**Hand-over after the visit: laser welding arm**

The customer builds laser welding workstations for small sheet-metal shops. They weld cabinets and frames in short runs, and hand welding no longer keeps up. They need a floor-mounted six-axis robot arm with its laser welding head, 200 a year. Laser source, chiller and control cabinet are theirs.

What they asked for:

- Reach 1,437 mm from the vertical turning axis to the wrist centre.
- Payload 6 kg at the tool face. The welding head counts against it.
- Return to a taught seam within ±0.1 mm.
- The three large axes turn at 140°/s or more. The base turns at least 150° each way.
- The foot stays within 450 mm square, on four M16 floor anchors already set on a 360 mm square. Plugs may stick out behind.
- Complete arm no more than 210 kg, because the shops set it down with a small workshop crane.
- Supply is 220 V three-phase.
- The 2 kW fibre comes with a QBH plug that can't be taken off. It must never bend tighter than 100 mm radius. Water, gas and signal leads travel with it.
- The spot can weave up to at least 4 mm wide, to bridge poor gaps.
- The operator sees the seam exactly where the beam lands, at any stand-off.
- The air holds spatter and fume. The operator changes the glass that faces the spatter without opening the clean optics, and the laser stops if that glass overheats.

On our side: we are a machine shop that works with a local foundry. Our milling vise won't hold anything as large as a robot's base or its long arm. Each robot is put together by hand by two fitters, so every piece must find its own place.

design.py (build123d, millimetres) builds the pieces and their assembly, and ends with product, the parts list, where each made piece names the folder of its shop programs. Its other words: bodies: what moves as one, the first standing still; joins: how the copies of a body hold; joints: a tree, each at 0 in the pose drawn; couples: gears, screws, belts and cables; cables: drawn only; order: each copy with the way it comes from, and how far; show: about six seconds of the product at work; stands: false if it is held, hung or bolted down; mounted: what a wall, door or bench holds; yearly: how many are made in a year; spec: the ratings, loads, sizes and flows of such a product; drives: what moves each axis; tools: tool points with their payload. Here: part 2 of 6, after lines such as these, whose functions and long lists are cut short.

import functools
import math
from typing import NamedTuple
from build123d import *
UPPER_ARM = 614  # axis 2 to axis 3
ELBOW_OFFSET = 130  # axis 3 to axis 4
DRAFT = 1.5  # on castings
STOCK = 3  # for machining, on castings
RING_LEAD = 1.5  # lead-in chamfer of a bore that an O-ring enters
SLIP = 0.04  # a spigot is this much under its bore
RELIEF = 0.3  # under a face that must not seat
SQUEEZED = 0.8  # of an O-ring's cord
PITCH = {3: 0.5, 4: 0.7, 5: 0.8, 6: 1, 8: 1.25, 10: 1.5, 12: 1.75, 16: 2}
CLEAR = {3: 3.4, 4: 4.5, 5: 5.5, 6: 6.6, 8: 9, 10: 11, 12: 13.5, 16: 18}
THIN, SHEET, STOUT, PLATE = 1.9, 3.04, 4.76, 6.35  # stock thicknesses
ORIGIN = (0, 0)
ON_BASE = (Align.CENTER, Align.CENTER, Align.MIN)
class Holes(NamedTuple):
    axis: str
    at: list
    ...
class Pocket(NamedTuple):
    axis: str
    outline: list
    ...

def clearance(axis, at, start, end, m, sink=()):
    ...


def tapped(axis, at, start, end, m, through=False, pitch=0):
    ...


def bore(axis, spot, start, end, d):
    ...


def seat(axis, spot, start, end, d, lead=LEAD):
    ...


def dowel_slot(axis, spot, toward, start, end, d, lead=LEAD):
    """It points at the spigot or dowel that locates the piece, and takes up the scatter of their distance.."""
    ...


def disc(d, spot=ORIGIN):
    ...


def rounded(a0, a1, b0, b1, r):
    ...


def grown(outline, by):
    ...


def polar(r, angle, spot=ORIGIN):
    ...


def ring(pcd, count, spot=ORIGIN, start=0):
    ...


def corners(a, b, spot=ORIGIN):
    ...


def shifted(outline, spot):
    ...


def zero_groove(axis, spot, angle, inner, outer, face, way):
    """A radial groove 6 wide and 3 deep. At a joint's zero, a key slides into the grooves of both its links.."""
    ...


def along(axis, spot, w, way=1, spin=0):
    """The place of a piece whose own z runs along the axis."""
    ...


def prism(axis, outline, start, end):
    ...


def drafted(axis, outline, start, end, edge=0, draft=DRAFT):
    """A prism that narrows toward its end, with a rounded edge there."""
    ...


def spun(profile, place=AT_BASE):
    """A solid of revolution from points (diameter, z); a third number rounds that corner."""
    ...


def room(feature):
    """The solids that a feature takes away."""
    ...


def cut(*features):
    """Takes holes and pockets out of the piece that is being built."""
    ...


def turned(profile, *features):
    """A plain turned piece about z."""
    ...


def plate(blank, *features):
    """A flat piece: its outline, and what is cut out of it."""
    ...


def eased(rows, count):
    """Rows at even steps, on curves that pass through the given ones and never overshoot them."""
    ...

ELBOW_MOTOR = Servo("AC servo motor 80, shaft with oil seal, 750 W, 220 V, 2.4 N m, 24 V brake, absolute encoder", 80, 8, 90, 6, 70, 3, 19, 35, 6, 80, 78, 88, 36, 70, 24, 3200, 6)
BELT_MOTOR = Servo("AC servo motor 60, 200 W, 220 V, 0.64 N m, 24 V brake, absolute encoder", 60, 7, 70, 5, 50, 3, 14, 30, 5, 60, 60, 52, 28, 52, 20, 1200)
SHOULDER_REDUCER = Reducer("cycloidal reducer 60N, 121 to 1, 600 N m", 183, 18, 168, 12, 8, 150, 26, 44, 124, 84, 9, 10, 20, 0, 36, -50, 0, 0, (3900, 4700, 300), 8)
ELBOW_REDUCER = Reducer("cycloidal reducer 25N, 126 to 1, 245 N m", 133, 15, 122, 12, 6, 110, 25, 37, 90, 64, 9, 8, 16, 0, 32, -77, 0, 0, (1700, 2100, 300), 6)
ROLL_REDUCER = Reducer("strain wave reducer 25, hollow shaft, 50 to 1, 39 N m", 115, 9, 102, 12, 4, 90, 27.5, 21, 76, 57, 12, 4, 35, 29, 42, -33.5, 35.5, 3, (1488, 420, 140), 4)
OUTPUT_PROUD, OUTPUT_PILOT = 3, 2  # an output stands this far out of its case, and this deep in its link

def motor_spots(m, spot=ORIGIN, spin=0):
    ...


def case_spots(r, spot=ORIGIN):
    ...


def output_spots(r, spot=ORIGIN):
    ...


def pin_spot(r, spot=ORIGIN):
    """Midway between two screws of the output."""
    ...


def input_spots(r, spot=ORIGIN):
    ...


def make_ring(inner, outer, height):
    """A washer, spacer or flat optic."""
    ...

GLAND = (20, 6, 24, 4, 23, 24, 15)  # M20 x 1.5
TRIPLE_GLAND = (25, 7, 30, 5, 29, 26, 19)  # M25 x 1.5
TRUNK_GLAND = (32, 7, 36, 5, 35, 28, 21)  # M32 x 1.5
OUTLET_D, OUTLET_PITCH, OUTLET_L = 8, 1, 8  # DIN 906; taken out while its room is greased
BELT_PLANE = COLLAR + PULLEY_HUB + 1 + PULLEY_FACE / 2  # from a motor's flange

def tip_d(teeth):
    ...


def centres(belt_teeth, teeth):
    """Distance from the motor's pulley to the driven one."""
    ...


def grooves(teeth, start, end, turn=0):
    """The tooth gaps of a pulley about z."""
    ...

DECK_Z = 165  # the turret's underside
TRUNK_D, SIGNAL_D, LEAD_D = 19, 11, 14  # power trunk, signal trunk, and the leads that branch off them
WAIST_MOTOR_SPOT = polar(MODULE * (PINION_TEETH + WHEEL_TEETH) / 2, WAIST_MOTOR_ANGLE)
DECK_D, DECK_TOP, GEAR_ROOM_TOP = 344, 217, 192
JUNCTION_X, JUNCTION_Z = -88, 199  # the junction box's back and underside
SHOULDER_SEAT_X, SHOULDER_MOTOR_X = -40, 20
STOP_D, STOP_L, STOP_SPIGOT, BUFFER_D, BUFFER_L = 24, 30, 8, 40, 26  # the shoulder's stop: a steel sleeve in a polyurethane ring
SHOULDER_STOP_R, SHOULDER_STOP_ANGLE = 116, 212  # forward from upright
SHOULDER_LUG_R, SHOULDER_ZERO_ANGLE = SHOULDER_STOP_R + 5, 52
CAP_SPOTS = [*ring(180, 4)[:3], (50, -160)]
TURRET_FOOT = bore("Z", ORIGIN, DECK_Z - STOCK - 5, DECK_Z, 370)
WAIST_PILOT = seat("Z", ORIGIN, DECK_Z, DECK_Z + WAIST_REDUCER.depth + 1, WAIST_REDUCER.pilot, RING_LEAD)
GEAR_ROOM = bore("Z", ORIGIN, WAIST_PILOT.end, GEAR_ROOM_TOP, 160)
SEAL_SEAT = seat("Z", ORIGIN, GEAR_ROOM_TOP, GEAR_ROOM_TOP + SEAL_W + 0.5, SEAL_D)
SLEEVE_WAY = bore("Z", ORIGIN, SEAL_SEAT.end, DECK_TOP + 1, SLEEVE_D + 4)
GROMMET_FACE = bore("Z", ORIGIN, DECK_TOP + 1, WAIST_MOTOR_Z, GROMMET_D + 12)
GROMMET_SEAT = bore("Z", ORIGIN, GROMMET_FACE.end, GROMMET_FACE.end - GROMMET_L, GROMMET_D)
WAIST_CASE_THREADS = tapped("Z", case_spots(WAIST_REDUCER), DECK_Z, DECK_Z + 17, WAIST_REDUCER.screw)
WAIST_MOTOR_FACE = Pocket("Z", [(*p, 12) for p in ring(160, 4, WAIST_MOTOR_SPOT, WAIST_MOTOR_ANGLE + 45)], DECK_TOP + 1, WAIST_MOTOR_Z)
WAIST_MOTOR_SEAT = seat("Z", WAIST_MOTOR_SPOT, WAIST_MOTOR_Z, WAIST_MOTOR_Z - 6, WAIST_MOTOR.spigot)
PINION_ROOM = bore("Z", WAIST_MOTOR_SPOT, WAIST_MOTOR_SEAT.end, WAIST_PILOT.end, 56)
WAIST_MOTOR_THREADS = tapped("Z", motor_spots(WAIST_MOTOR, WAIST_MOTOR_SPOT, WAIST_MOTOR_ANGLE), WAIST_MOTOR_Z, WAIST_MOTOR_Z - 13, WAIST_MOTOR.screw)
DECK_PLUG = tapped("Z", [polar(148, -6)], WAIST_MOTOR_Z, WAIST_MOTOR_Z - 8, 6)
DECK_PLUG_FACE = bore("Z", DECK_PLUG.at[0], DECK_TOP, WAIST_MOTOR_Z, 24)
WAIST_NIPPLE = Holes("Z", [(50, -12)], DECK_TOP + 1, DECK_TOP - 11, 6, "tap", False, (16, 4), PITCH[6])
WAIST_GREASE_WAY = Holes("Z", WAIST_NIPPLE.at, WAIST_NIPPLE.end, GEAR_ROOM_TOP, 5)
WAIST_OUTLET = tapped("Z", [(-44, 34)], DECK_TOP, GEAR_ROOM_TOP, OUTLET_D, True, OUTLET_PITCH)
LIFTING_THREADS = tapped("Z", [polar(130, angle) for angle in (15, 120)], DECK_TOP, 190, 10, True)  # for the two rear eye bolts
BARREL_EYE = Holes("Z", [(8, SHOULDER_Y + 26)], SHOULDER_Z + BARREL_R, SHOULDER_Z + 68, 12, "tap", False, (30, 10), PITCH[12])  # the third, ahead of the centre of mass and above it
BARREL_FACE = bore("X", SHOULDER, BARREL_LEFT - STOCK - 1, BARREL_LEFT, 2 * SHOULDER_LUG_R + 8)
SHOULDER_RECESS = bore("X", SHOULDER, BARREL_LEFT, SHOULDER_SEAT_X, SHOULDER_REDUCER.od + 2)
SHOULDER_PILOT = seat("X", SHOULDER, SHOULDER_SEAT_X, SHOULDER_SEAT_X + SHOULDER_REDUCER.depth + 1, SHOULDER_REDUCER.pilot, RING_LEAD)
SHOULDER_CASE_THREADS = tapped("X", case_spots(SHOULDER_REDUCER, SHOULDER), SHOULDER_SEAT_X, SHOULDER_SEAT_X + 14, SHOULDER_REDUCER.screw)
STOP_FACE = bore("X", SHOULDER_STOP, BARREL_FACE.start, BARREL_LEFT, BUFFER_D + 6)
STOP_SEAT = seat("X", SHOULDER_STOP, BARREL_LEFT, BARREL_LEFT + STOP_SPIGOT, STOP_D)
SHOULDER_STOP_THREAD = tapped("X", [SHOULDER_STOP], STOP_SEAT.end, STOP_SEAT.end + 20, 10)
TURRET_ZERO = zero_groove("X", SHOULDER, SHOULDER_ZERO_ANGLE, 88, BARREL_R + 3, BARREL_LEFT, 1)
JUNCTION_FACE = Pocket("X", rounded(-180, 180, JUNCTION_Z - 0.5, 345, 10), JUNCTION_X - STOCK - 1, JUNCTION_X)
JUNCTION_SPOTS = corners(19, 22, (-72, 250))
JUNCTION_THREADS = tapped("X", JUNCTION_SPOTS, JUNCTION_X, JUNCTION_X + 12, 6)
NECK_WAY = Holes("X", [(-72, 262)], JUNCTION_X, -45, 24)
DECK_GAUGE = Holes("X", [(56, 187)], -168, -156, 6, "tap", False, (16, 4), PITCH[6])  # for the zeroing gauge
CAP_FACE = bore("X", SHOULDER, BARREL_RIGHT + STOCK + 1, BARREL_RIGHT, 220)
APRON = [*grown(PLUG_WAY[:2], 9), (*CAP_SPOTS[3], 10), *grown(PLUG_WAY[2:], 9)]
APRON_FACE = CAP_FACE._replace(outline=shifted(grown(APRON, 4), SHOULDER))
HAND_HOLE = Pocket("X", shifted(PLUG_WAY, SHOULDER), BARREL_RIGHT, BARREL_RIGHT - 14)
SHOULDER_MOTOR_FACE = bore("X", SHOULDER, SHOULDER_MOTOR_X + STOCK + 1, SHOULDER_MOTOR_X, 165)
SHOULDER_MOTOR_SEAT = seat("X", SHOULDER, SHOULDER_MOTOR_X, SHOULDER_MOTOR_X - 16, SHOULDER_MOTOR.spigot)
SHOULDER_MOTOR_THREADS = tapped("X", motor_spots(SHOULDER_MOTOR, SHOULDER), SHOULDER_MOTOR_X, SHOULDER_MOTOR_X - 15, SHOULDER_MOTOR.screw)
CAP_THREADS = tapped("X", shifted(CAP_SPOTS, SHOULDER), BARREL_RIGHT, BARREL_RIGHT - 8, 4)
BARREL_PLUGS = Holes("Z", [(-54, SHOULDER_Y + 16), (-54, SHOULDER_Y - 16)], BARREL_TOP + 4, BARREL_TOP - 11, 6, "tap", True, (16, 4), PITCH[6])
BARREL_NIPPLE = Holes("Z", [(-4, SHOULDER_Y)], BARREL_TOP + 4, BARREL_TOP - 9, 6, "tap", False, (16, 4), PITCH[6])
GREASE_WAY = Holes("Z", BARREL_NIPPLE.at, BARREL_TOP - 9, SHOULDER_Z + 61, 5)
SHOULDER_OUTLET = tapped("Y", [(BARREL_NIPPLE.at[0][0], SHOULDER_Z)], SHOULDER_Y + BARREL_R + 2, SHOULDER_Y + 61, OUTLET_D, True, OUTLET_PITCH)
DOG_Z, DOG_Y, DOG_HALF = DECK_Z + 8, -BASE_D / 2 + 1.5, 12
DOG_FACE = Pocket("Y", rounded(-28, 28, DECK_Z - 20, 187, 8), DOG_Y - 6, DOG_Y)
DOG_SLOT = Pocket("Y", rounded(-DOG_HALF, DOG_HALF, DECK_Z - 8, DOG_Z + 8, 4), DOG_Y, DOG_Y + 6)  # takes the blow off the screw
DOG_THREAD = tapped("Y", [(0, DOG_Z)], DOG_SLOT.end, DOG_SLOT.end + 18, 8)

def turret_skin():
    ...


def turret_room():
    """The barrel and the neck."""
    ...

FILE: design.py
@functools.cache
def deck_room():
    """Gear room and lightening groove under the deck."""
    low = DECK_Z - 10
    with BuildPart() as hollow:
        add(spun([(234, low), (294, low), (290, 196, 10), (238, 196, 10)]))
        add(prism("Z", rounded(-200, -74, -200, 200, 5), 186, 200), mode=Mode.SUBTRACT)
        add(prism("Z", disc(190, WAIST_MOTOR_SPOT), low, 200), mode=Mode.SUBTRACT)
        add(prism("Z", disc(70, (0, -160)), low, 200), mode=Mode.SUBTRACT)
        add(spun([(0, low), (176, low), (176, WAIST_PILOT.end - STOCK), (154, WAIST_PILOT.end - STOCK), (154, GEAR_ROOM_TOP - STOCK), (0, GEAR_ROOM_TOP - STOCK)]))
    return hollow.part


def make_turret():
    with BuildPart() as turret:
        add(turret_skin())
        add([turret_room(), deck_room()], mode=Mode.SUBTRACT)
        cut(TURRET_FOOT, WAIST_PILOT, GEAR_ROOM, SEAL_SEAT, SLEEVE_WAY, WAIST_CASE_THREADS)
        cut(WAIST_MOTOR_FACE, WAIST_MOTOR_SEAT, PINION_ROOM, WAIST_MOTOR_THREADS, DECK_PLUG_FACE, DECK_PLUG, LIFTING_THREADS)
        cut(GROMMET_FACE, GROMMET_SEAT, WAIST_NIPPLE, WAIST_GREASE_WAY, WAIST_OUTLET)
        cut(BARREL_FACE, SHOULDER_RECESS, SHOULDER_PILOT, SHOULDER_CASE_THREADS, STOP_FACE, STOP_SEAT, SHOULDER_STOP_THREAD, TURRET_ZERO, JUNCTION_FACE, JUNCTION_THREADS, NECK_WAY, DECK_GAUGE)
        cut(CAP_FACE, APRON_FACE, HAND_HOLE, SHOULDER_MOTOR_FACE, SHOULDER_MOTOR_SEAT, SHOULDER_MOTOR_THREADS, CAP_THREADS)
        cut(BARREL_PLUGS, BARREL_EYE, BARREL_NIPPLE, GREASE_WAY, SHOULDER_OUTLET, DOG_FACE, DOG_SLOT, DOG_THREAD)
    return turret.part


DOG_KEY = Pocket("Y", grown(rounded(-DOG_HALF, DOG_HALF, DECK_Z, DOG_Z + 8, 4), -SLIP), DOG_SLOT.end, DOG_Y - RELIEF)  # the dog seats on the slot's floor alone
DOG_FOOT = Pocket("Y", rounded(-16, 16, DECK_Z - 0.5, DOG_Z + 8.5, 5), DOG_KEY.end, DOG_Y - 4)
DOG = DOG_KEY._replace(start=DOG_FOOT.end, end=DOG_FOOT.end - 12)
DOG_BUFFER = DOG._replace(outline=rounded(-20, 20, DOG_Z - 14, DOG_Z + 14, 11))  # meets the base's lug at 170.7 degrees
DOG_HOLE = clearance("Y", DOG_THREAD.at, DOG.end, DOG_KEY.start, 8)
DOG_WASHER = (8.4, 24, 2)  # ISO 7093


def make_waist_dog():
    with BuildPart() as dog:
        add(room(DOG_KEY) + room(DOG_FOOT) + room(DOG))
        cut(DOG_HOLE)
    return dog.part


def make_dog_buffer():
    return plate(DOG_BUFFER, DOG)


STOP_SLEEVE = [(CLEAR[10], -STOP_SPIGOT), (STOP_D - SLIP, -STOP_SPIGOT), (STOP_D - SLIP, BUFFER_L), (STOP_D + 6, BUFFER_L), (STOP_D + 6, STOP_L), (CLEAR[10], STOP_L)]


def make_stop_sleeve():
    return turned(STOP_SLEEVE)


def make_stop_buffer():
    return make_ring(STOP_D, BUFFER_D, BUFFER_L)


CAP_D, CAP_SHOULDER, NOSE_D, CAP_END, CAP_WALL, CAP_RIBS = 132, 112, 92, 150, 4, 24  # along z from the barrel's face
CAP_FOOT = Pocket("Z", rounded(-125, 125, -200, 125, 1), -STOCK - 1, 0)
CAP_HOLES = clearance("Z", CAP_SPOTS, 8, 0, 4, (9, 4))
CAP_VENT_Z = 40
CAP_VENT = Holes("Y", [(0, CAP_VENT_Z)], -CAP_D / 2 - 8, -CAP_D / 2 + 5, 6, "tap", True, (16, 4), PITCH[6])


@functools.cache
def motor_cap_skin():
    with BuildPart() as cap:
        add(spun([(0, -STOCK), (192, -STOCK), (191.5, 5, 2), (CAP_D + 3, 5.5, 3), (CAP_D - 1, CAP_SHOULDER, 12), (NOSE_D + 2, CAP_SHOULDER + 9, 4), (NOSE_D, CAP_END, 12), (0, CAP_END)]))
        add(drafted("Z", APRON, -STOCK, 4.8))
        with PolarLocations(0, CAP_RIBS, start_angle=180 / CAP_RIBS):
            add(drafted("Z", [(CAP_D / 2 - 3, 0, 4.5), (CAP_D / 2 - 0.8, 0, 4.5)], 3, CAP_SHOULDER - 14, draft=1.1))
        add(drafted("Z", rounded(-12, 12, CAP_VENT.start + 1, 12 - CAP_D / 2, 5), 3, CAP_VENT_Z + 12, 2))
    return cap.part


@functools.cache
def motor_cap_room():
    inner, nose = CAP_D - 2 * CAP_WALL, NOSE_D - 2 * CAP_WALL
    return spun([(0, -STOCK), (inner + 3.5, -STOCK), (inner - 1, CAP_SHOULDER - CAP_WALL, 9), (nose + 2, CAP_SHOULDER + 9 - CAP_WALL, 8), (nose, CAP_END - CAP_WALL, 8), (0, CAP_END - CAP_WALL)])


def make_motor_cap():
    with BuildPart() as cap:
        add(motor_cap_skin())
        add(motor_cap_room(), mode=Mode.SUBTRACT)
        cut(CAP_FOOT, CAP_HOLES, CAP_VENT)
    return cap.part


# ---------------------------------------------------------------- junction box
JUNCTION_RIM, JUNCTION_FRONT, JUNCTION_REAR, JUNCTION_TOP, JUNCTION_WALL = -183, -112, 76, 294, 6
JUNCTION = rounded(JUNCTION_FRONT, JUNCTION_REAR, JUNCTION_Z, JUNCTION_TOP + 4, 8)
JUNCTION_INSIDE = rounded(JUNCTION_FRONT + JUNCTION_WALL, JUNCTION_REAR - JUNCTION_WALL, JUNCTION_Z + JUNCTION_WALL, JUNCTION_TOP - JUNCTION_WALL, 6)
JUNCTION_FLOOR = JUNCTION_X - 7
HORN_SPOT, HORN_LEAN, HORN_L = (-152, -52), 38, 105  # it aims the arm's two leads at axis 2; it ends short of the hub, so that they have room to bend
HORN_SCREWS = [(side * 25.5, 10) for side in (-1, 1)]
ROOF_GROMMET_SPOT, ROOF_GROMMET_D, ROOF_COLLAR = (HORN_SPOT[0], HORN_SPOT[1] - 12), 36, 2.5  # under the horn
ARM_EARTH_D = 4
ROOF_GROMMET_WAYS = [(LEAD_D, (-7.5, 0)), (LEAD_D, (7.5, 0)), (ARM_EARTH_D, (0, 9))]
JUNCTION_MOUTH = Pocket("X", rounded(-130, 95, 180, 345, 20), JUNCTION_RIM - STOCK - 1, JUNCTION_RIM)
LID_SPOTS = corners((JUNCTION_REAR - JUNCTION_FRONT) / 2 - 10, 37, ((JUNCTION_REAR + JUNCTION_FRONT) / 2, 247))
LID_THREADS = tapped("X", LID_SPOTS, JUNCTION_RIM, JUNCTION_RIM + 9, 4)
JUNCTION_BACK = Pocket("X", JUNCTION_MOUTH.outline, JUNCTION_X + STOCK + 1, JUNCTION_X)
JUNCTION_HOLES = clearance("X", JUNCTION_SPOTS, JUNCTION_FLOOR, JUNCTION_X, 6)
JUNCTION_WAY = Holes("X", NECK_WAY.at, JUNCTION_X, JUNCTION_FLOOR, NECK_WAY.d)
TRUNK_THREAD = tapped("X", [(-8, 268)], JUNCTION_X, JUNCTION_FLOOR, TRUNK_GLAND[0], True, 1.5)
JUNCTION_GLANDS = tapped("X", [(28, 271), (56, 260)], JUNCTION_X, JUNCTION_FLOOR, GLAND[0], True, 1.5)  # signal trunk, lead of motor 1
JUNCTION_STRIP, JUNCTION_STRIP_SPOT, STRIP_SCREWS = (130, 40, 34), (-13, 229), 110  # length, height, depth
STRIP_FEET, STRIP_DECK = 7, 19
STRIP_THREADS = tapped("X", ring(STRIP_SCREWS, 2, JUNCTION_STRIP_SPOT), JUNCTION_X, JUNCTION_FLOOR, 4, True)
BATTERY_Y, BATTERY_SPOT, BATTERY_SCREWS, BATTERY_BAY = JUNCTION_REAR + 3, (-135, 238), 64, 23  # the battery lies outside, on the rear wall
BATTERY_FACE = Pocket("Y", rounded(JUNCTION_RIM - 25, JUNCTION_X + 25, JUNCTION_Z - 10, JUNCTION_TOP + 10, 1), BATTERY_Y + STOCK + 2, BATTERY_Y)
BATTERY_THREADS = tapped("Y", ring(BATTERY_SCREWS, 2, BATTERY_SPOT), BATTERY_Y, BATTERY_Y - 6.5, 3)
BATTERY_WAY = tapped("Y", [(BATTERY_SPOT[0] - 16, BATTERY_SPOT[1] + BATTERY_BAY)], BATTERY_Y, BATTERY_Y - 11, 8, True, 1)
JUNCTION_EARTH = tapped("X", [(-36, 262)], JUNCTION_X, JUNCTION_FLOOR, 4, True)
JUNCTION_ROOF = Pocket("Z", rounded(JUNCTION_RIM - 25, JUNCTION_X + 25, JUNCTION_FRONT - 20, 56, 10), JUNCTION_TOP + 6, JUNCTION_TOP)
ROOF_GROMMET_SEAT = bore("Z", ROOF_GROMMET_SPOT, JUNCTION_TOP, JUNCTION_TOP - 10, ROOF_GROMMET_D)
ROOF_COLLAR_SEAT = bore("Z", ROOF_GROMMET_SPOT, JUNCTION_TOP, JUNCTION_TOP - SQUEEZED * ROOF_COLLAR, ROOF_GROMMET_D + 8)
HORN_THREADS = tapped("Z", shifted(HORN_SCREWS, HORN_SPOT), JUNCTION_TOP, JUNCTION_TOP - 10, 4, True)
EARTH_BAR, EARTH_BAR_SPOT, EARTH_BAR_X, EARTH_BAR_SCREWS = (84, 7, 9), (7, 279), -160, 74  # length, width, height; it stands on two bare posts under the roof
EARTH_WAYS = [7.5 * (k - 3.5) for k in range(8)]
EARTH_BAR_THREADS = tapped("X", ring(EARTH_BAR_SCREWS, 2, EARTH_BAR_SPOT), EARTH_BAR_X, EARTH_BAR_X + 9, 4)
EARTH_BAR_FACES = [Pocket("X", rounded(y - 9, y + 9, z - 10, z + 6, 6), EARTH_BAR_X - STOCK - 1, EARTH_BAR_X) for y, z in EARTH_BAR_THREADS.at]
ROOF_THREADS = tapped("Z", [(-160, 30), (-112, 30), (-112, -84)], JUNCTION_TOP, JUNCTION_TOP - 10, 4, True)


@functools.cache
def junction_box_skin():
    with BuildPart() as box:
        add(drafted("X", JUNCTION, JUNCTION_RIM - STOCK, JUNCTION_X + STOCK))
        add(drafted("X", rounded(JUNCTION_REAR - 17, JUNCTION_REAR - 2, JUNCTION_TOP - 4, 322, 6), JUNCTION_RIM - STOCK, JUNCTION_X + STOCK))  # guard for the horn
        add(drafted("X", rounded(JUNCTION_REAR - 10, BATTERY_Y + STOCK + 1, 214, 278, 4), JUNCTION_RIM - STOCK, JUNCTION_X + STOCK))  # pad for the battery
    return box.part


@functools.cache
def junction_box_room():
    with BuildPart() as hollow:
        add(drafted("X", JUNCTION_INSIDE, JUNCTION_RIM - STOCK, JUNCTION_FLOOR))
        add([drafted("X", disc(21, spot), JUNCTION_FLOOR + 1, JUNCTION_RIM - STOCK - 1) for spot in LID_SPOTS], mode=Mode.SUBTRACT)
        add([drafted("X", [(y, z, 6.8), (y, JUNCTION_TOP, 6.8)], JUNCTION_FLOOR + 1, EARTH_BAR_X - STOCK) for y, z in EARTH_BAR_THREADS.at], mode=Mode.SUBTRACT)
    return hollow.part


def make_junction_box():
    with BuildPart() as box:
        add(junction_box_skin())
        add(junction_box_room(), mode=Mode.SUBTRACT)
        cut(JUNCTION_MOUTH, LID_THREADS, *EARTH_BAR_FACES, EARTH_BAR_THREADS, JUNCTION_BACK, JUNCTION_HOLES, JUNCTION_WAY, TRUNK_THREAD, JUNCTION_GLANDS, STRIP_THREADS, JUNCTION_EARTH)
        cut(JUNCTION_ROOF, ROOF_GROMMET_SEAT, ROOF_COLLAR_SEAT, HORN_THREADS, ROOF_THREADS, BATTERY_FACE, BATTERY_THREADS, BATTERY_WAY)
    return box.part


LID_GASKET = Pocket("X", rounded(JUNCTION_FRONT + 1, JUNCTION_REAR - 1, JUNCTION_Z + 1, JUNCTION_TOP - 0.5, 7), JUNCTION_RIM, JUNCTION_RIM - 3)  # closed-cell foam, squeezed to 2
LID = LID_GASKET._replace(start=JUNCTION_RIM - 2, end=JUNCTION_RIM - 2 - SHEET)
LID_HOLES = clearance("X", LID_SPOTS, LID.end, LID.start, 4)
LID_GASKET_WINDOW = LID_GASKET._replace(outline=rounded(JUNCTION_FRONT + JUNCTION_WALL, JUNCTION_REAR - JUNCTION_WALL, JUNCTION_Z + JUNCTION_WALL, JUNCTION_TOP - JUNCTION_WALL, 30))
BATTERY_BOARD_SIZE, BATTERY_BOARD_SCREWS, BATTERY_BOARD_SPOT, BATTERY_BOARD_PLUGS = (84, 36), (38, 14), (16, 247), 30
BATTERY_BOARD_THREADS = tapped("X", corners(*BATTERY_BOARD_SCREWS, BATTERY_BOARD_SPOT), LID.start, LID.end, 3, True)
LID_STUD = Holes("X", [(-60, 226)], LID.end, LID.start, 4)  # for its earth wire
ROOF = Pocket("Z", rounded(JUNCTION_RIM, JUNCTION_X - 14, JUNCTION_FRONT + 14, 52, 8), JUNCTION_TOP, JUNCTION_TOP + THIN)
ROOF_HOLES = clearance("Z", ROOF_THREADS.at + HORN_THREADS.at, ROOF.end, ROOF.start, 4)
ROOF_WAY = Holes("Z", [ROOF_GROMMET_SPOT], ROOF.end, ROOF.start, ROOF_GROMMET_D - 3)


def make_junction_lid():
    return plate(LID, LID_HOLES, BATTERY_BOARD_THREADS, LID_STUD)


def make_lid_gasket():
    return plate(LID_GASKET, LID_GASKET_WINDOW, LID_HOLES._replace(end=JUNCTION_RIM))


def make_junction_roof():
    return plate(ROOF, ROOF_HOLES, ROOF_WAY)


POWER_ROW, SIGNAL_ROW = 12, -12  # from the block's middle
STRIP_PLUGS = [(POWER_ROW, (-51, 26, 51), 23), (POWER_ROW, (-30, -12.5, 5), 15.3), (SIGNAL_ROW, (-52, -31, -10, 10, 31, 52), 16)]  # row, places, width


def make_junction_terminals():
    """It stands on the box's floor, and faces the opening. Each motor has a plug for its phases, and one for brake and encoder."""
    length, height, depth = JUNCTION_STRIP
    with BuildPart() as strip:
        add([prism("Z", rounded(x - 5, x + 5, -height / 2, height / 2, 1), 0, STRIP_FEET) for x, _ in ring(STRIP_SCREWS, 2)])
        with Locations((0, 0, STRIP_FEET)):
            Box(length, height, STRIP_DECK - STRIP_FEET, align=ON_BASE)
        for y, places, width in STRIP_PLUGS:
            with Locations(*[(x, -y, STRIP_DECK) for x in places]):
                Box(width, 15, depth - STRIP_DECK, align=ON_BASE)
        cut(clearance("Z", ring(STRIP_SCREWS, 2), STRIP_DECK, 0, 4))
    return strip.part


def make_earth_bar():
    """The wires go in along y; their clamping screws face the opening."""
    _, width, height = EARTH_BAR
    with BuildPart() as bar:
        Box(*EARTH_BAR, align=ON_BASE)
        add([prism("Z", disc(5.5, (x, 0)), height, height + 4) for x in EARTH_WAYS])
        cut(clearance("Z", ring(EARTH_BAR_SCREWS, 2), height, 0, 4), Holes("Y", [(x, height / 2) for x in EARTH_WAYS], width / 2, -width / 2, 5))
    return bar.part


def make_roof_grommet():
    """It grips the arm's leads and earth wire; the roof squeezes its collar all round, and its neck lines the roof's hole."""
    d, under, neck = ROOF_GROMMET_D, ROOF_COLLAR_SEAT.end - JUNCTION_TOP, THIN - 0.2
    with BuildPart() as grommet:
        add(spun([(0, -9), (d - 1, -9), (d + 1, -7), (d + 1, under), (d + 6, under), (d + 6, under + ROOF_COLLAR), (ROOF_WAY.d - 0.6, under + ROOF_COLLAR), (ROOF_WAY.d - 0.6, neck), (0, neck)]))
        cut(*(bore("Z", spot, neck, -9, way) for way, spot in ROOF_GROMMET_WAYS))
    return grommet.part


HORN_D, HORN_MOUTH_D, HORN_WALL, HORN_FLANGE_D, HORN_FLANGE = 47, 42, 4.5, 66, 7  # its foot lies on z = 0
ON_HORN = Rot(HORN_LEAN, 0, 0)
HORN_FOOT = Pocket("Z", rounded(-60, 60, -60, 65, 1), -STOCK - 3, 0)
HORN_HOLES = clearance("Z", HORN_SCREWS, HORN_FLANGE + 2, 0, 4, (8, 4))


@functools.cache
def lead_horn_skin():
    with BuildPart() as horn:
        add(spun([(0, -20), (HORN_D + 1, -20), (HORN_MOUTH_D, HORN_L, 1.5), (0, HORN_L + 1)], ON_HORN))
        split(bisect_by=Plane.XY)
        add(spun([(0, -STOCK - 2), (HORN_FLANGE_D, -STOCK), (HORN_FLANGE_D, HORN_FLANGE - 1, 4), (0, HORN_FLANGE + 2)], Pos(0, -1, 0)))
    return horn.part


def lead_horn_room():
    """Its lip is rounded."""
    foot, mouth = HORN_D + 1 - 2 * HORN_WALL, HORN_MOUTH_D - 2 * HORN_WALL
    return spun([(0, -46), (foot, -45), (foot, -20), (mouth, HORN_L, 2.8), (mouth + 6, HORN_L), (mouth + 6, HORN_L + 25), (0, HORN_L + 26)], ON_HORN)


def make_lead_horn():
    with BuildPart() as horn:
        add(lead_horn_skin())
        add(lead_horn_room(), mode=Mode.SUBTRACT)
        cut(HORN_FOOT, HORN_HOLES)
    return horn.part


BOARD_T, BOARD_R, BOARD_LIFT, BOARD_HOLE = 1.6, 2, 3, 3.2


def board(size, screws):
    return plate(Pocket("Z", rounded(-size[0] / 2, size[0] / 2, -size[1] / 2, size[1] / 2, BOARD_R), 0, BOARD_T), Holes("Z", corners(*screws), BOARD_T, 0, BOARD_HOLE))


def make_battery_board():
    return board(BATTERY_BOARD_SIZE, BATTERY_BOARD_SCREWS)


BATTERY_SIZE, BATTERY_WALL = (51, 29, 15), 2  # two lithium AA cells side by side
BATTERY = Pocket("Z", rounded(-BATTERY_SIZE[0] / 2, BATTERY_SIZE[0] / 2, -BATTERY_SIZE[1] / 2, BATTERY_SIZE[1] / 2, 3), 0, BATTERY_SIZE[2])
BATTERY_HOLES = clearance("Z", ring(BATTERY_SCREWS, 2), 5, 0, 3)
BATTERY_SOCKET = (8, 11, 10, 3, 9, 10, 0)


def make_battery_pack():
    return plate(BATTERY)


def make_battery_case():
    """The junction box's wall closes it; beside the pack is a bay for its plug."""
    a, b = BATTERY_SIZE[0] / 2, BATTERY_SIZE[1] / 2
    with BuildPart() as case:
        add(prism("Z", grown(rounded(-a, a, -b, BATTERY_BAY + 7, 3), BATTERY_WALL), 0, BATTERY.end + BATTERY_WALL))
        add(prism("Z", [(*spot, 5) for spot in BATTERY_HOLES.at], 0, BATTERY_HOLES.start))
        cut(BATTERY._replace(outline=grown(BATTERY.outline, 0.2)), BATTERY._replace(outline=rounded(-a, a, BATTERY_BAY - 7, BATTERY_BAY + 7, 3)), BATTERY_HOLES)
        cut(BATTERY._replace(outline=rounded(-18, -4, 0, BATTERY_BAY, 1)))
    return case.part


# ---------------------------------------------------------------- upper arm: z from the shoulder to the elbow
ARM_ROWS = [(0, -141, -90, 58), (60, -164, -88, 60), (130, -174, -84, 58), (300, -176, -83, 52), (470, -173, -82, 46), (535, -162, -88, 45), (580, -134, -95, 47), (UPPER_ARM, -125, -99, 50)]  # z, outer and inner side, half depth
ARM_WALL, ARM_EDGE = 8, 10
ARM_TOP = (0, UPPER_ARM)
ARM_SLOTS = [[(0, 40, 19), (0, 98, 19)], [(0, 470, 20), (0, 516, 20)]]  # the harness enters and leaves
THROAT, THROAT_LINING = Pocket("Z", rounded(-153, -111, -34, 34, 12), 30, 90), 2  # from the hub into the arm; the leads swing across it as the shoulder turns
SHOULDER_OUT_X = SHOULDER_SEAT_X - SHOULDER_REDUCER.out_z
ELBOW_SEAT_X, ELBOW_LEFT = -37, -67
ELBOW_OUT_X = ELBOW_SEAT_X - ELBOW_REDUCER.out_z
DISC_X = -70
SHOULDER_RANGE, ELBOW_RANGE = (-90, 155), (-150, 80)  # forward from the upright arm and the level forearm
SHOULDER_OVERRUN, ELBOW_OVERRUN = 2, 1  # from the end of a range to its buffer
ELBOW_STOP_HALF, ELBOW_LUG_R, ELBOW_ZERO_ANGLE = 21, 72, 30  # the stop lies under axis 3, and spans this angle each way

DISC_FACE = bore("X", ORIGIN, DISC_X + STOCK + 4, DISC_X, 2 * SHOULDER_LUG_R + 8)
DISC_RECESS = bore("X", ORIGIN, DISC_X, SHOULDER_OUT_X + OUTPUT_PILOT, SHOULDER_REDUCER.pilot + 6)
DISC_SEAT = seat("X", ORIGIN, DISC_RECESS.end, SHOULDER_OUT_X, SHOULDER_REDUCER.out_d)
BOSS_FACE = bore("X", ARM_TOP, ELBOW_OUT_X + OUTPUT_PILOT + STOCK + 4, ELBOW_OUT_X + OUTPUT_PILOT, 170)
BOSS_SEAT = seat("X", ARM_TOP, BOSS_FACE.end, ELBOW_OUT_X, ELBOW_REDUCER.out_d)
SHOULDER_WELL = bore("X", ORIGIN, -166, SHOULDER_OUT_X - 20, 106)
HUB_FACE = bore("X", ARM_TOP, -150, -124, 101)
ELBOW_WELL = seat("X", ARM_TOP, HUB_FACE.end, ELBOW_OUT_X - 18, 82)
HUB_THREADS = tapped("X", ring(92, 3, ARM_TOP, 90), HUB_FACE.end, HUB_FACE.end + 7, 3)
SHOULDER_ARM_HOLES = clearance("X", output_spots(SHOULDER_REDUCER), SHOULDER_WELL.end, SHOULDER_OUT_X, SHOULDER_REDUCER.out_screw)
ELBOW_ARM_HOLES = clearance("X", output_spots(ELBOW_REDUCER, ARM_TOP), ELBOW_WELL.end, ELBOW_OUT_X, ELBOW_REDUCER.out_screw)
SHOULDER_SLOT = dowel_slot("X", *pin_spot(SHOULDER_REDUCER), ORIGIN, SHOULDER_OUT_X, SHOULDER_OUT_X - 11, SHOULDER_REDUCER.pin)
ELBOW_SLOT = dowel_slot("X", *pin_spot(ELBOW_REDUCER, ARM_TOP), ARM_TOP, ELBOW_OUT_X, ELBOW_OUT_X - 9, ELBOW_REDUCER.pin)
DISC_ZERO = zero_groove("X", ORIGIN, SHOULDER_ZERO_ANGLE, 88, SHOULDER_LUG_R + 3, DISC_X, -1)
BOSS_ZERO = zero_groove("X", ARM_TOP, ELBOW_ZERO_ANGLE, 56, ELBOW_LUG_R + 3, BOSS_FACE.end, -1)
CLIP_Z, CLIP_TAB, CLIP_T, CLIP_H = ARM_SLOTS[1][0][1], 12, 2, 13  # a pad behind the upper slot carries the leads' clip and the arm's earth
CLIP_PAD = Pocket("X", [(0, CLIP_Z, 13), (0, 502, 13)], -120, -116)
CLIP_THREAD, ARM_EARTH = (tapped("X", [(0, z)], CLIP_PAD.end, CLIP_PAD.end + 9.5, 4) for z in (CLIP_Z + CLIP_TAB, 502))


def arm_section(z, outer, inner, half, edge):
    """Both sides lean in from the parting."""
    lean = half * math.tan(math.radians(2 * DRAFT))
    face = Face(Wire.make_polygon([(outer, 0, z), (outer + lean, -half, z), (inner - lean, -half, z), (inner, 0, z), (inner - lean, half, z), (outer + lean, half, z)]))
    return face.fillet_2d(edge, [v for v in face.vertices() if abs(v.Y) > 1]).outer_wire()


def stop_sector(spot, r, inner_x, first, last):
    """The lug that meets a buffer, between two angles forward from the arm's length."""
    face = Face(Wire.make_polygon([(-94, 40, 0), (inner_x + STOCK, 40, 0), (inner_x + STOCK, r, 0), (-89, r, 0)]))
    low = inner_x - 1.5
    roof = Face(Wire.make_polygon([(-100, -r - 1, -r - 1), (low, -r - 1, -r - 1), (low + r * math.tan(math.radians(DRAFT)), 0, -r - 1), (low, r + 1, -r - 1), (-100, r + 1, -r - 1)]))
    lug = Solid.revolve(face, last - first, Axis.X).rotate(Axis.X, 90 + first) & Solid.extrude(roof, (0, 0, 2 * r + 2))
    return lug.moved(Pos(0, *spot))


@functools.cache
def upper_arm_skin():
    disc_x, boss_x = DISC_X + STOCK, BOSS_FACE.end + STOCK
    with BuildPart() as skin:
        add(Solid.make_loft([arm_section(*row, ARM_EDGE) for row in eased(ARM_ROWS, 19)]))
        add(spun([(0, -148), (124, -143, 7), (128, -113, 5), (176, -110, 12), (178, disc_x - 0.5), (0, disc_x + 3.5)], along("X", ORIGIN, 0)))
        add(spun([(0, -131), (110, -127, 6), (112, -97, 6), (106, boss_x - 0.5), (0, boss_x + 3)], along("X", ARM_TOP, 0)))
        add([drafted("Y", rounded(-127, -100, -75, -36, 9), 0, side * 48, 6) for side in (1, -1)])  # pad under the hub
        clear = math.degrees(math.asin(BUFFER_D / 2 / SHOULDER_STOP_R)) + SHOULDER_OVERRUN
        add(stop_sector(ORIGIN, SHOULDER_LUG_R, disc_x + 0.5, SHOULDER_STOP_ANGLE - SHOULDER_RANGE[0] + clear - 360, SHOULDER_STOP_ANGLE - SHOULDER_RANGE[1] - clear))
        clear = ELBOW_STOP_HALF + ELBOW_OVERRUN
        add(stop_sector(ARM_TOP, ELBOW_LUG_R, boss_x + 0.5, ELBOW_RANGE[1] + clear - 180, ELBOW_RANGE[0] - clear + 180))
    return skin.part


@functools.cache
def upper_arm_hollow():
    rows = [(z, outer + ARM_WALL, inner - ARM_WALL, half - ARM_WALL) for z, outer, inner, half in eased(ARM_ROWS, 37)[4:-4:2]]
    return Solid.make_loft([arm_section(*row, ARM_EDGE - 4) for row in rows])


@functools.cache
def upper_arm_room():
    with BuildPart() as hollow:
        add(upper_arm_hollow())
        add([prism("X", slot, -178, -135) for slot in ARM_SLOTS] + room(THROAT))
        add(prism("X", grown(CLIP_PAD.outline, -3), CLIP_PAD.end - STOCK, -80), mode=Mode.SUBTRACT)
    return hollow.part


def hub_rooms():
    """Both hubs are cored through, and open toward their wells."""
    return [spun([(0, SHOULDER_WELL.start), (98, SHOULDER_WELL.start), (98, SHOULDER_WELL.end - STOCK), (44, SHOULDER_WELL.end - STOCK), (44, DISC_RECESS.end + STOCK), (150, DISC_RECESS.end + STOCK), (150, -62), (0, -62)], along("X", ORIGIN, 0)),
            spun([(0, -150), (76, -150), (76, ELBOW_WELL.end - STOCK), (36, ELBOW_WELL.end - STOCK), (36, -62), (0, -62)], along("X", ARM_TOP, 0))]

def make_upper_arm():
    with BuildPart() as arm:
        add(upper_arm_skin())
        add([upper_arm_room(), *hub_rooms()], mode=Mode.SUBTRACT)
        cut(DISC_FACE, DISC_RECESS, DISC_SEAT, SHOULDER_SLOT, DISC_ZERO, BOSS_FACE, BOSS_SEAT, ELBOW_SLOT, BOSS_ZERO)
        cut(SHOULDER_WELL, HUB_FACE, HUB_THREADS, ELBOW_WELL, SHOULDER_ARM_HOLES, ELBOW_ARM_HOLES, CLIP_PAD, CLIP_THREAD, ARM_EARTH)
    return arm.part


def make_arm_clip():
    """A loop round both leads, with a tab toward +y for its screw."""
    leads = [(side * LEAD_D / 2, CLIP_H, LEAD_D / 2) for side in (-1, 1)]
    with BuildPart() as clip:
        add(prism("Y", grown(leads, 1.5), -4, 4))
        Box(14, 8, CLIP_H - LEAD_D / 2, align=ON_BASE)
        add(prism("Z", rounded(-6, 6, 0, CLIP_TAB + 6, 2), 0, CLIP_T))
        cut(Pocket("Y", leads, -4, 4), clearance("Z", [(0, CLIP_TAB)], CLIP_T, 0, 4))
    return clip.part


def make_slot_liner():
    """Edge trim round the upper slot."""
    side = [(outer, z) for z, outer, *_ in eased(ARM_ROWS, 37)[26:33]]
    with BuildPart() as liner:
        with BuildSketch(Plane.XZ):
            with BuildLine():
                outside, inside = (Spline([(x + by, z) for x, z in side]) for by in (-1.5, ARM_WALL + 2))
                Line(outside @ 0, inside @ 0)
                Line(outside @ 1, inside @ 1)
            make_face()
        extrude(amount=30, both=True)
        add(prism("X", ARM_SLOTS[1], -180, -135), mode=Mode.INTERSECT)
        cut(Pocket("X", grown(ARM_SLOTS[1], -3), -180, -135))
    return liner.part


def make_throat_liner():
    """It lines the throat and the lower slot, wherever the leads can touch their edges."""
    with BuildPart() as liner:
        add([prism("X", ARM_SLOTS[0], -178, -135), *room(THROAT)])
        add(upper_arm_skin(), mode=Mode.INTERSECT)
        add(upper_arm_hollow(), mode=Mode.SUBTRACT)
        cut(SHOULDER_WELL, Pocket("X", grown(ARM_SLOTS[0], -THROAT_LINING), -180, -135), THROAT._replace(outline=grown(THROAT.outline, -THROAT_LINING), end=THROAT.end + 1))
    return liner.part


HUB_CAP_RIM = 3
HUB_CAP = [(74, -8), (80, -8), (81.8, -6), (81.8, 0), (100, 0), (100, HUB_CAP_RIM), (85, HUB_CAP_RIM), (79, 6), (0, 6), (0, 2), (74, 2)]
HUB_CAP_HOLES = clearance("Z", ring(92, 3, start=-90), HUB_CAP_RIM, 0, 3)


def make_hub_cap():
    return turned(HUB_CAP, HUB_CAP_HOLES)


# ---------------------------------------------------------------- elbow: origin on axis 3, the forearm points to -y
ROLL = (0, ELBOW_OFFSET)
ELBOW_R, ELBOW_RIGHT = 86, 50
ELBOW_FRONT, ELBOW_BACK, ELBOW_TOP = -60, 10, 200
WING_X, RIGHT_WING_X, RIGHT_WING_TOP = 144, 160, 174
ROLL_TEETH, ROLL_BELT = 36, 70
ROLL_MOTOR_SPOT, ROLL_MOTOR_Y = (centres(ROLL_BELT, ROLL_TEETH), ELBOW_OFFSET), ELBOW_BACK + PLATE
WINGS = [(-104, 132), (120, 122)]  # middles of the two black covers
WING_SCREWS = (31, 46)
MAST_SPOT = (-93, -26)

ELBOW_LEFT_FACE = Pocket("X", rounded(-100, 100, -100, 71, 10), ELBOW_LEFT - STOCK - 1, ELBOW_LEFT)
ELBOW_RECESS = bore("X", ORIGIN, ELBOW_LEFT, ELBOW_SEAT_X, ELBOW_REDUCER.od + 2)
ELBOW_PILOT = seat("X", ORIGIN, ELBOW_SEAT_X, ELBOW_SEAT_X + ELBOW_REDUCER.depth + 1, ELBOW_REDUCER.pilot, RING_LEAD)
ELBOW_CASE_THREADS = tapped("X", case_spots(ELBOW_REDUCER), ELBOW_SEAT_X, ELBOW_SEAT_X + 12, ELBOW_REDUCER.screw)
STOP_KEY_HALF = 17
ELBOW_STOP_SLOT = Pocket("X", rounded(-STOP_KEY_HALF, STOP_KEY_HALF, -ELBOW_R - 10, -54, 7), ELBOW_LEFT, ELBOW_LEFT + 5)  # takes the blow off the screws
ELBOW_STOP_THREADS = tapped("X", [(-10, -75), (10, -75)], ELBOW_STOP_SLOT.end, ELBOW_STOP_SLOT.end + 19, 8)
ELBOW_ZERO = zero_groove("X", ORIGIN, ELBOW_ZERO_ANGLE, 63, ELBOW_R + 3, ELBOW_LEFT, 1)
WING_GLAND_FACE = Pocket("X", [(-35, 100, 16), (-31, 130, 16)], -WING_X - 1, -WING_X + 2)
WING_GLANDS = tapped("X", [c[:2] for c in WING_GLAND_FACE.outline], WING_GLAND_FACE.end, -WING_X + 14, 20, True, 1.5)
ELBOW_RIGHT_FACE = Pocket("X", rounded(-100, 100, -100, 56, 10), ELBOW_RIGHT + STOCK + 1, ELBOW_RIGHT)
ELBOW_MOTOR_SEAT = seat("X", ORIGIN, ELBOW_RIGHT, ELBOW_RIGHT - 21, ELBOW_MOTOR.spigot)
ELBOW_MOTOR_THREADS = tapped("X", motor_spots(ELBOW_MOTOR), ELBOW_RIGHT, ELBOW_RIGHT - 13.5, ELBOW_MOTOR.screw)
ELBOW_NIPPLE = tapped("X", [(54, 0)], ELBOW_RIGHT, ELBOW_RIGHT - 24, 6, True)
ELBOW_OUTLET = tapped("X", [(-54, 0)], ELBOW_RIGHT, ELBOW_RIGHT - 24, OUTLET_D, True, OUTLET_PITCH)
ELBOW_FRONT_FACE = Pocket("Y", rounded(-175, 175, 60, 225, 10), -72, ELBOW_FRONT)
ROLL_PILOT = seat("Y", ROLL, ELBOW_FRONT, ELBOW_FRONT + ROLL_REDUCER.depth + 1, ROLL_REDUCER.pilot)
ROLL_CASE_THREADS = tapped("Y", case_spots(ROLL_REDUCER, ROLL), ELBOW_FRONT, ELBOW_FRONT + 8.5, ROLL_REDUCER.screw)
WING_WINDOWS = [Pocket("Y", rounded(x - 27, x + 27, z - 30, z + 30, 8), ELBOW_FRONT, ELBOW_FRONT + 15) for x, z in WINGS]
ROLL_ZERO = zero_groove("Y", ROLL, 90, 57, ELBOW_TOP - ELBOW_OFFSET + 9, ELBOW_FRONT, 1)
WING_THREADS = tapped("Y", [spot for wing in WINGS for spot in corners(*WING_SCREWS, wing)], ELBOW_FRONT, ELBOW_FRONT + 8, 4)
ELBOW_BACK_FACE = Pocket("Y", rounded(-175, 175, ELBOW_R + 1.5, 225, 10), ELBOW_BACK + STOCK + 4, ELBOW_BACK)
REAR_SPOTS = [(x, ELBOW_OFFSET + z) for x in (-62, -26, 42) for z in (-36.5, 36.5)]
REAR_THREADS = tapped("Y", REAR_SPOTS, ELBOW_BACK, ELBOW_BACK - 8, 4)
WING_STRIP, WING_STRIP_SPOT, WING_STRIP_Y = (12, 48, 32), (-85, 129), -10  # its plugs face the glands
WING_PLUGS, WING_PLUG_L = (-12, 12), 12
WING_STRIP_THREADS = tapped("Z", [(0, 2), (0, 18)], 0, 12, 4)
WING_STRIP_HOLES = clearance("Y", shifted(WING_STRIP_THREADS.at, WING_STRIP_SPOT), ELBOW_BACK, WING_STRIP_Y, 4)
ROLL_PLATE_SPOTS = corners(32, 36.5, ROLL_MOTOR_SPOT)
ROLL_PLATE_THREADS = tapped("Y", ROLL_PLATE_SPOTS, ELBOW_BACK, ELBOW_BACK - 9, 5)
ELBOW_ROOF = Pocket("Z", rounded(-150, 100, -90, 40, 10), ELBOW_TOP + STOCK + 4, ELBOW_TOP)
MAST_THREADS = tapped("Z", ring(42, 4, MAST_SPOT, 45), ELBOW_TOP, ELBOW_TOP - 9.5, 5)
ROOF_CLIP_THREAD = tapped("Z", [(-54, -14)], ELBOW_TOP, ELBOW_TOP - 9.5, 5)  # its clip keeps the forearm's lead out of the upper arm's way
BARREL_CLIP_FACE = Pocket("Y", rounded(12, 62, -10, 10, 9.8), ELBOW_R + 2, ELBOW_R - 3)  # for the clip of motor 3's leads
BARREL_CLIP_THREAD = tapped("Y", [(40, 0)], BARREL_CLIP_FACE.end, BARREL_CLIP_FACE.end - 10, 5)


@functools.cache
def elbow_skin():
    front, back, top = ELBOW_FRONT - STOCK - 3, ELBOW_BACK + STOCK + 3, ELBOW_TOP + STOCK + 3
    left_wing = [(front + 8, 80, 8), (-21, 80, 8), (back - 8, 135, 8), (back - 8, top - 8, 8), (front + 8, top - 8, 8)]  # cut back to let the upper arm pass
    with BuildPart() as skin:
        for end in (ELBOW_LEFT - STOCK, ELBOW_RIGHT + STOCK):
            add(drafted("X", disc(2 * ELBOW_R), 0, end, 5))
        add(drafted("X", rounded(front, back, 40, top, 8), 0, ELBOW_LEFT - STOCK))
        add(drafted("X", rounded(front, back, 66, top, 8), 0, 66, 6))
        add(drafted("X", rounded(front, back, 40, 120, 8), 0, ELBOW_RIGHT + STOCK))
        add(drafted("X", left_wing, 0, -WING_X, 4))
        add(drafted("X", rounded(front, back, 60, RIGHT_WING_TOP + 4, 8), 0, RIGHT_WING_X, 4))
        with BuildSketch(Plane.XZ):  # rounded shoulder of the left wing
            with Locations((-WING_X, top)):
                Rectangle(56, 56)
            with Locations((-WING_X + 28, top - 3 - 28)):
                Circle(28, mode=Mode.SUBTRACT)
            with Locations((-WING_X, top - 31 - 14)):
                Rectangle(60, 28, mode=Mode.SUBTRACT)
        extrude(amount=80, both=True, mode=Mode.SUBTRACT)
    return skin.part


@functools.cache
def elbow_room():
    """The belt case and the left wing."""
    front, back = ELBOW_FRONT + 14, ELBOW_BACK - 6
    with BuildPart() as hollow:
        add(prism("Y", rounded(-56, 126, ELBOW_OFFSET - 31, ELBOW_OFFSET + 31, 10), front, ELBOW_BACK + STOCK + 4))
        add(prism("Y", [(*ROLL, 35), (*ROLL_MOTOR_SPOT, 26)], front, ELBOW_BACK + STOCK + 4))  # the belt runs 5 clear of the cast walls
        add(prism("Y", rounded(-WING_X + 10, 56, ELBOW_OFFSET - 26, ELBOW_TOP - 14, 18), front, back - 14))
        add(prism("Y", rounded(72, RIGHT_WING_X - 9, 72, 158, 14), front, back))
        add(prism("Y", rounded(-WING_X + 10, -72, 86, 130, 14), front, -20))
        add(prism("Y", rounded(-84, 44, 82, 120, 10), front, -22))
        add(prism("Y", rounded(-52, 44, 82, 120, 10), front, -6))
        add(prism("Y", disc(ROLL_REDUCER.pilot - 2 * STOCK, ROLL), ELBOW_FRONT - STOCK - 4, ROLL_PILOT.end - STOCK))
    return hollow.part


def elbow_barrel_room():
    left, right, pilot = ELBOW_LEFT - STOCK, ELBOW_RIGHT + STOCK, ELBOW_PILOT.end
    return spun([(0, left), (128, left), (128, ELBOW_SEAT_X - STOCK), (104, ELBOW_SEAT_X - STOCK), (104, pilot + 2), (150, pilot + 8, 6), (150, ELBOW_RIGHT - 25, 8), (64, ELBOW_RIGHT - 20), (64, right), (0, right)], along("X", ORIGIN, 0))


def make_elbow_housing():
    with BuildPart() as elbow:
        add(elbow_skin())
        add([elbow_room(), elbow_barrel_room()], mode=Mode.SUBTRACT)
        cut(ELBOW_LEFT_FACE, ELBOW_RECESS, ELBOW_PILOT, ELBOW_CASE_THREADS, ELBOW_STOP_SLOT, ELBOW_STOP_THREADS, ELBOW_ZERO, WING_GLAND_FACE, WING_GLANDS)
        cut(ELBOW_RIGHT_FACE, ELBOW_MOTOR_SEAT, ELBOW_MOTOR_THREADS, ELBOW_NIPPLE, ELBOW_OUTLET)
        cut(ELBOW_FRONT_FACE, ROLL_PILOT, ROLL_CASE_THREADS, ROLL_ZERO, *WING_WINDOWS, WING_THREADS)
        cut(ELBOW_BACK_FACE, REAR_THREADS, WING_STRIP_HOLES, ROLL_PLATE_THREADS, BARREL_CLIP_FACE, BARREL_CLIP_THREAD, ELBOW_ROOF, MAST_THREADS, ROOF_CLIP_THREAD)
    return elbow.part


PAD_T, STOP_BLOCK_T = 3, 16  # the stop goes solid before the left wing reaches the upper arm
STOP_BLOCK = Pocket("X", [(*polar(PAD_T + 2, 270 + side * (ELBOW_STOP_HALF - 90), polar(r, 270 + side * ELBOW_STOP_HALF)), 2) for side, r in ((-1, 86.5), (1, 86.5), (1, 61.5), (-1, 61.5))], ELBOW_LEFT - RELIEF, ELBOW_LEFT - STOP_BLOCK_T)
STOP_KEY = Pocket("X", grown(rounded(-STOP_KEY_HALF, STOP_KEY_HALF, -83, -66, 2), -SLIP), ELBOW_STOP_SLOT.end, STOP_BLOCK.start)  # the block seats on the slot's floor alone
STOP_BLOCK_HOLES = clearance("X", ELBOW_STOP_THREADS.at, STOP_BLOCK.end, STOP_KEY.start, 8, (14, 8))
STOP_PAD = Pocket("Z", rounded(1 - STOP_BLOCK_T / 2, STOP_BLOCK_T / 2 - 1, 60, 84, 1), -PAD_T, 0)  # y runs out from axis 3; the lug meets z = 0


def make_stop_block():
    with BuildPart() as block:
        add(room(STOP_BLOCK) + room(STOP_KEY))
        cut(STOP_BLOCK_HOLES)
    return block.part


def make_stop_pad():
    return plate(STOP_PAD)


def make_elbow_terminals():
    width, _, depth = WING_STRIP
    with BuildPart() as strip:
        Box(*WING_STRIP, align=ON_BASE)
        with Locations(*[(-(width + WING_PLUG_L) / 2, y, 1) for y in WING_PLUGS]):
            Box(WING_PLUG_L, 22, depth - 2, align=ON_BASE)
        cut(WING_STRIP_THREADS)
    return strip.part


WING_COVER_R, WING_COVER_DEPTH, WING_COVER_WALL, WING_COVER_SEAT = 8, 30, 3, 4  # its open side lies on z = 0
WING_COVER = [(*spot, WING_COVER_R) for spot in corners(*WING_SCREWS)]


def wing_cover_skin():
    with BuildPart() as skin:
        add(drafted("Z", WING_COVER, 0, WING_COVER_DEPTH, 2))
        with BuildSketch(Plane.YZ):  # styling grooves
            with Locations(*[(y, WING_COVER_DEPTH) for y in (-14, -6, 2)]):
                Rectangle(1.4, 1.4, rotation=45)
        extrude(amount=WING_SCREWS[0] + WING_COVER_R, both=True, mode=Mode.SUBTRACT)
        with Locations(*corners(*WING_SCREWS)):  # wells of the screws
            add(spun([(0, 0), (CLEAR[4], 0), (CLEAR[4] + 0.1, WING_COVER_SEAT), (7.8, WING_COVER_SEAT), (8.8, WING_COVER_DEPTH), (0, WING_COVER_DEPTH)]), mode=Mode.SUBTRACT)
    return skin.part


def wing_cover_room():
    top = WING_COVER_DEPTH - WING_COVER_WALL
    with BuildPart() as hollow:
        add(drafted("Z", grown(WING_COVER, -WING_COVER_WALL), 0, top, 1))
        add([drafted("Z", disc(14.4, spot), top, 0) for spot in corners(*WING_SCREWS)], mode=Mode.SUBTRACT)
    return hollow.part


def make_wing_cover():
    with BuildPart() as cover:
        add(wing_cover_skin())
        add(wing_cover_room(), mode=Mode.SUBTRACT)
    return cover.part


ROLL_SLEEVE_D, ROLL_SLEEVE_BORE = ROLL_REDUCER.bore - 2, 21
REAR_EDGE = 53.5
GAP_SEAL = Pocket("Y", rounded(REAR_EDGE, REAR_EDGE + 4, ELBOW_OFFSET - 35, ELBOW_OFFSET + 35, 0.5), ELBOW_BACK, ELBOW_BACK + 6)  # foam; the sliding motor plate squeezes it to 3
REAR_COVER = Pocket("Y", rounded(-68, REAR_EDGE, ELBOW_OFFSET - 42, ELBOW_OFFSET + 42, 5), ELBOW_BACK, ELBOW_BACK + PLATE)
REAR_HOLES = clearance("Y", REAR_SPOTS, REAR_COVER.end, REAR_COVER.start, 4)
REAR_GLAND, REAR_TRIPLE_GLAND = (tapped("Y", [(-42, ELBOW_OFFSET + z)], REAR_COVER.end, REAR_COVER.start, sizes[0], True, 1.5) for z, sizes in ((20, GLAND), (-16, TRIPLE_GLAND)))
REAR_WAY = Holes("Y", [ROLL], REAR_COVER.end, REAR_COVER.start, ROLL_SLEEVE_D + 0.2)
ROLL_SLEEVE_THREADS = tapped("Y", ring(38, 3, ROLL), REAR_COVER.end, REAR_COVER.start, 3, True)
ROLL_SLEEVE = [(ROLL_SLEEVE_BORE, -4), (48, -4), (48, 0), (ROLL_SLEEVE_D, 0), (ROLL_SLEEVE_D, 110), (ROLL_SLEEVE_BORE, 110)]
ROLL_SLEEVE_HOLES = clearance("Z", ring(38, 3), -4, 0, 3)


def make_rear_cover():
    return plate(REAR_COVER, REAR_HOLES, REAR_GLAND, REAR_TRIPLE_GLAND, REAR_WAY, ROLL_SLEEVE_THREADS)


def make_gap_seal():
    return plate(GAP_SEAL)


def make_roll_sleeve():
    return turned(ROLL_SLEEVE, ROLL_SLEEVE_HOLES)


def motor_plate(a, b, slots):
    """Outline, spigot bore, threads and tensioning slots."""
    return (Pocket("Z", rounded(-a, a, -b, b, 8), 0, PLATE), seat("Z", ORIGIN, PLATE, 0, BELT_MOTOR.spigot), tapped("Z", motor_spots(BELT_MOTOR), PLATE, 0, BELT_MOTOR.screw, True),
            *[Pocket("Z", [(x - 2, y, CLEAR[5] / 2), (x + 2, y, CLEAR[5] / 2)], PLATE, 0) for x, y in corners(*slots)])


ROLL_MOTOR_PLATE = motor_plate(43, 42, (32, 36.5))


def make_roll_motor_plate():
    return plate(*ROLL_MOTOR_PLATE)


def driven_pulley(r, teeth, belt_z, recess):
    """Blank, screw holes and tooth gaps of a pulley whose socket sits on an input shaft's end at z = 0.."""
    low, top, tips, hub = belt_z - 6, belt_z + 6, tip_d(teeth), r.in_d + 6
    outside = [(hub, -3), (hub, low), (tips, low)] if low > 0 else [(tips, -3)]
    return ([(r.in_d, -3), *outside, (tips, top), (recess, top), (recess, 6), (r.bore, 6), (r.bore, 0), (r.in_d, 0)], clearance("Z", input_spots(r), 6, 0, r.in_screw), grooves(teeth, top, low if low > 0 else -3, 180))


def pulley(blank, holes, gaps):
    with BuildPart() as wheel:
        add(turned(blank, holes))
        add([solid for gap in gaps for solid in room(gap)], mode=Mode.SUBTRACT)
    return wheel.part


ROLL_INPUT_Y = ELBOW_FRONT - ROLL_REDUCER.in_z
ROLL_PULLEY = driven_pulley(ROLL_REDUCER, ROLL_TEETH, ROLL_MOTOR_Y - BELT_PLANE - ROLL_INPUT_Y, 43)


def make_roll_pulley():
    return pulley(*ROLL_PULLEY)


# ---------------------------------------------------------------- fibre mast, along z from the elbow's roof
MAST_D, MAST_WALL, MAST_L, MAST_FOOT_H = 22.225, 3.5, 520, 30
BUNDLE_D = 22
GUIDE_D, GUIDE_WALL, GUIDE_R, GUIDE_BEND, GUIDE_END = 28.575, 2, 112, 62, 9  # the fibre keeps a radius of 100 or more
GUIDE_OPEN = 5  # beyond this, the tube's far side is cut away, and the bundle is laid in sideways
CLAMP_R, CLAMP_H, CLAMP_GAP = 16.5, 36, 0.5
GUIDE_X, GUIDE_BEHIND, GUIDE_BELOW = CLAMP_R + CLAMP_GAP - GUIDE_OPEN, 48, 12  # where the bend begins, from the clamp's foot
MAST_FOOT = [(22.3, 0), (54, 0), (54, 6), (33, 6), (33, MAST_FOOT_H), (22.3, MAST_FOOT_H)]
MAST_FOOT_HOLES = clearance("Z", ring(42, 4, start=45), 6, 0, 5)
MAST_FOOT_THREADS = tapped("Y", [(0, 12), (0, 24)], 16.5, 0, 5, True)
CLAMP = Pocket("Z", [(0, 0, CLAMP_R), (CLAMP_R - 3, 71, 3), (3, 63, 11)], 0, CLAMP_H)
CLAMP_BORE = bore("Z", ORIGIN, 0, CLAMP_H - 4, 22.3)
CLAMP_THREADS = tapped("X", [(0, 9), (0, 26)], CLAMP_R, MAST_D / 2 - 1, 5, True)
GUIDE_CENTRE, GUIDE_SEAT_W, GUIDE_SEAT_X = (GUIDE_BEHIND - GUIDE_R, -GUIDE_BELOW), GUIDE_D + 0.6, GUIDE_X - GUIDE_D / 2
GUIDE_THREADS = tapped("X", [(y, CLAMP_H / 2) for y in (22, 66)], CLAMP_R, CLAMP_R - 12, 5)
GUIDE_CAP = Pocket("X", rounded(14, 74, 0, CLAMP_H, 4), CLAMP_R + CLAMP_GAP, CLAMP_R + CLAMP_GAP + 9.53)  # bridges the bundle, and presses the trough's edges into the clamp
BRIDGE_W, BRIDGE_X = BUNDLE_D + 1, GUIDE_X + BUNDLE_D / 2 + 1
GUIDE_CAP_HOLES = clearance("X", GUIDE_THREADS.at, GUIDE_CAP.end, GUIDE_CAP.start, 5)


# A bush stands on each end of the guide: z = 0 on the tube's end, its skirt over the tube. Fibre, hoses and leads go in one by one through its gap, which the wrapped bundle can't pass. Gap and screws
BUSH_D, BUSH_FLATS, BUSH_SKIRT, BUSH_L, BUSH_GAP = 38, 36, 8, 7, 14
BUSH = [(GUIDE_D + 0.4, -BUSH_SKIRT), (BUSH_D, -BUSH_SKIRT), (BUSH_D, BUSH_L - 2), (BUSH_D - 4, BUSH_L), (BUNDLE_D + 7, BUSH_L), (BUNDLE_D + 3, BUSH_L - 1.5), (BUNDLE_D + 1, BUSH_L - 4), (BUNDLE_D + 1, 0), (GUIDE_D + 0.4, 0)]
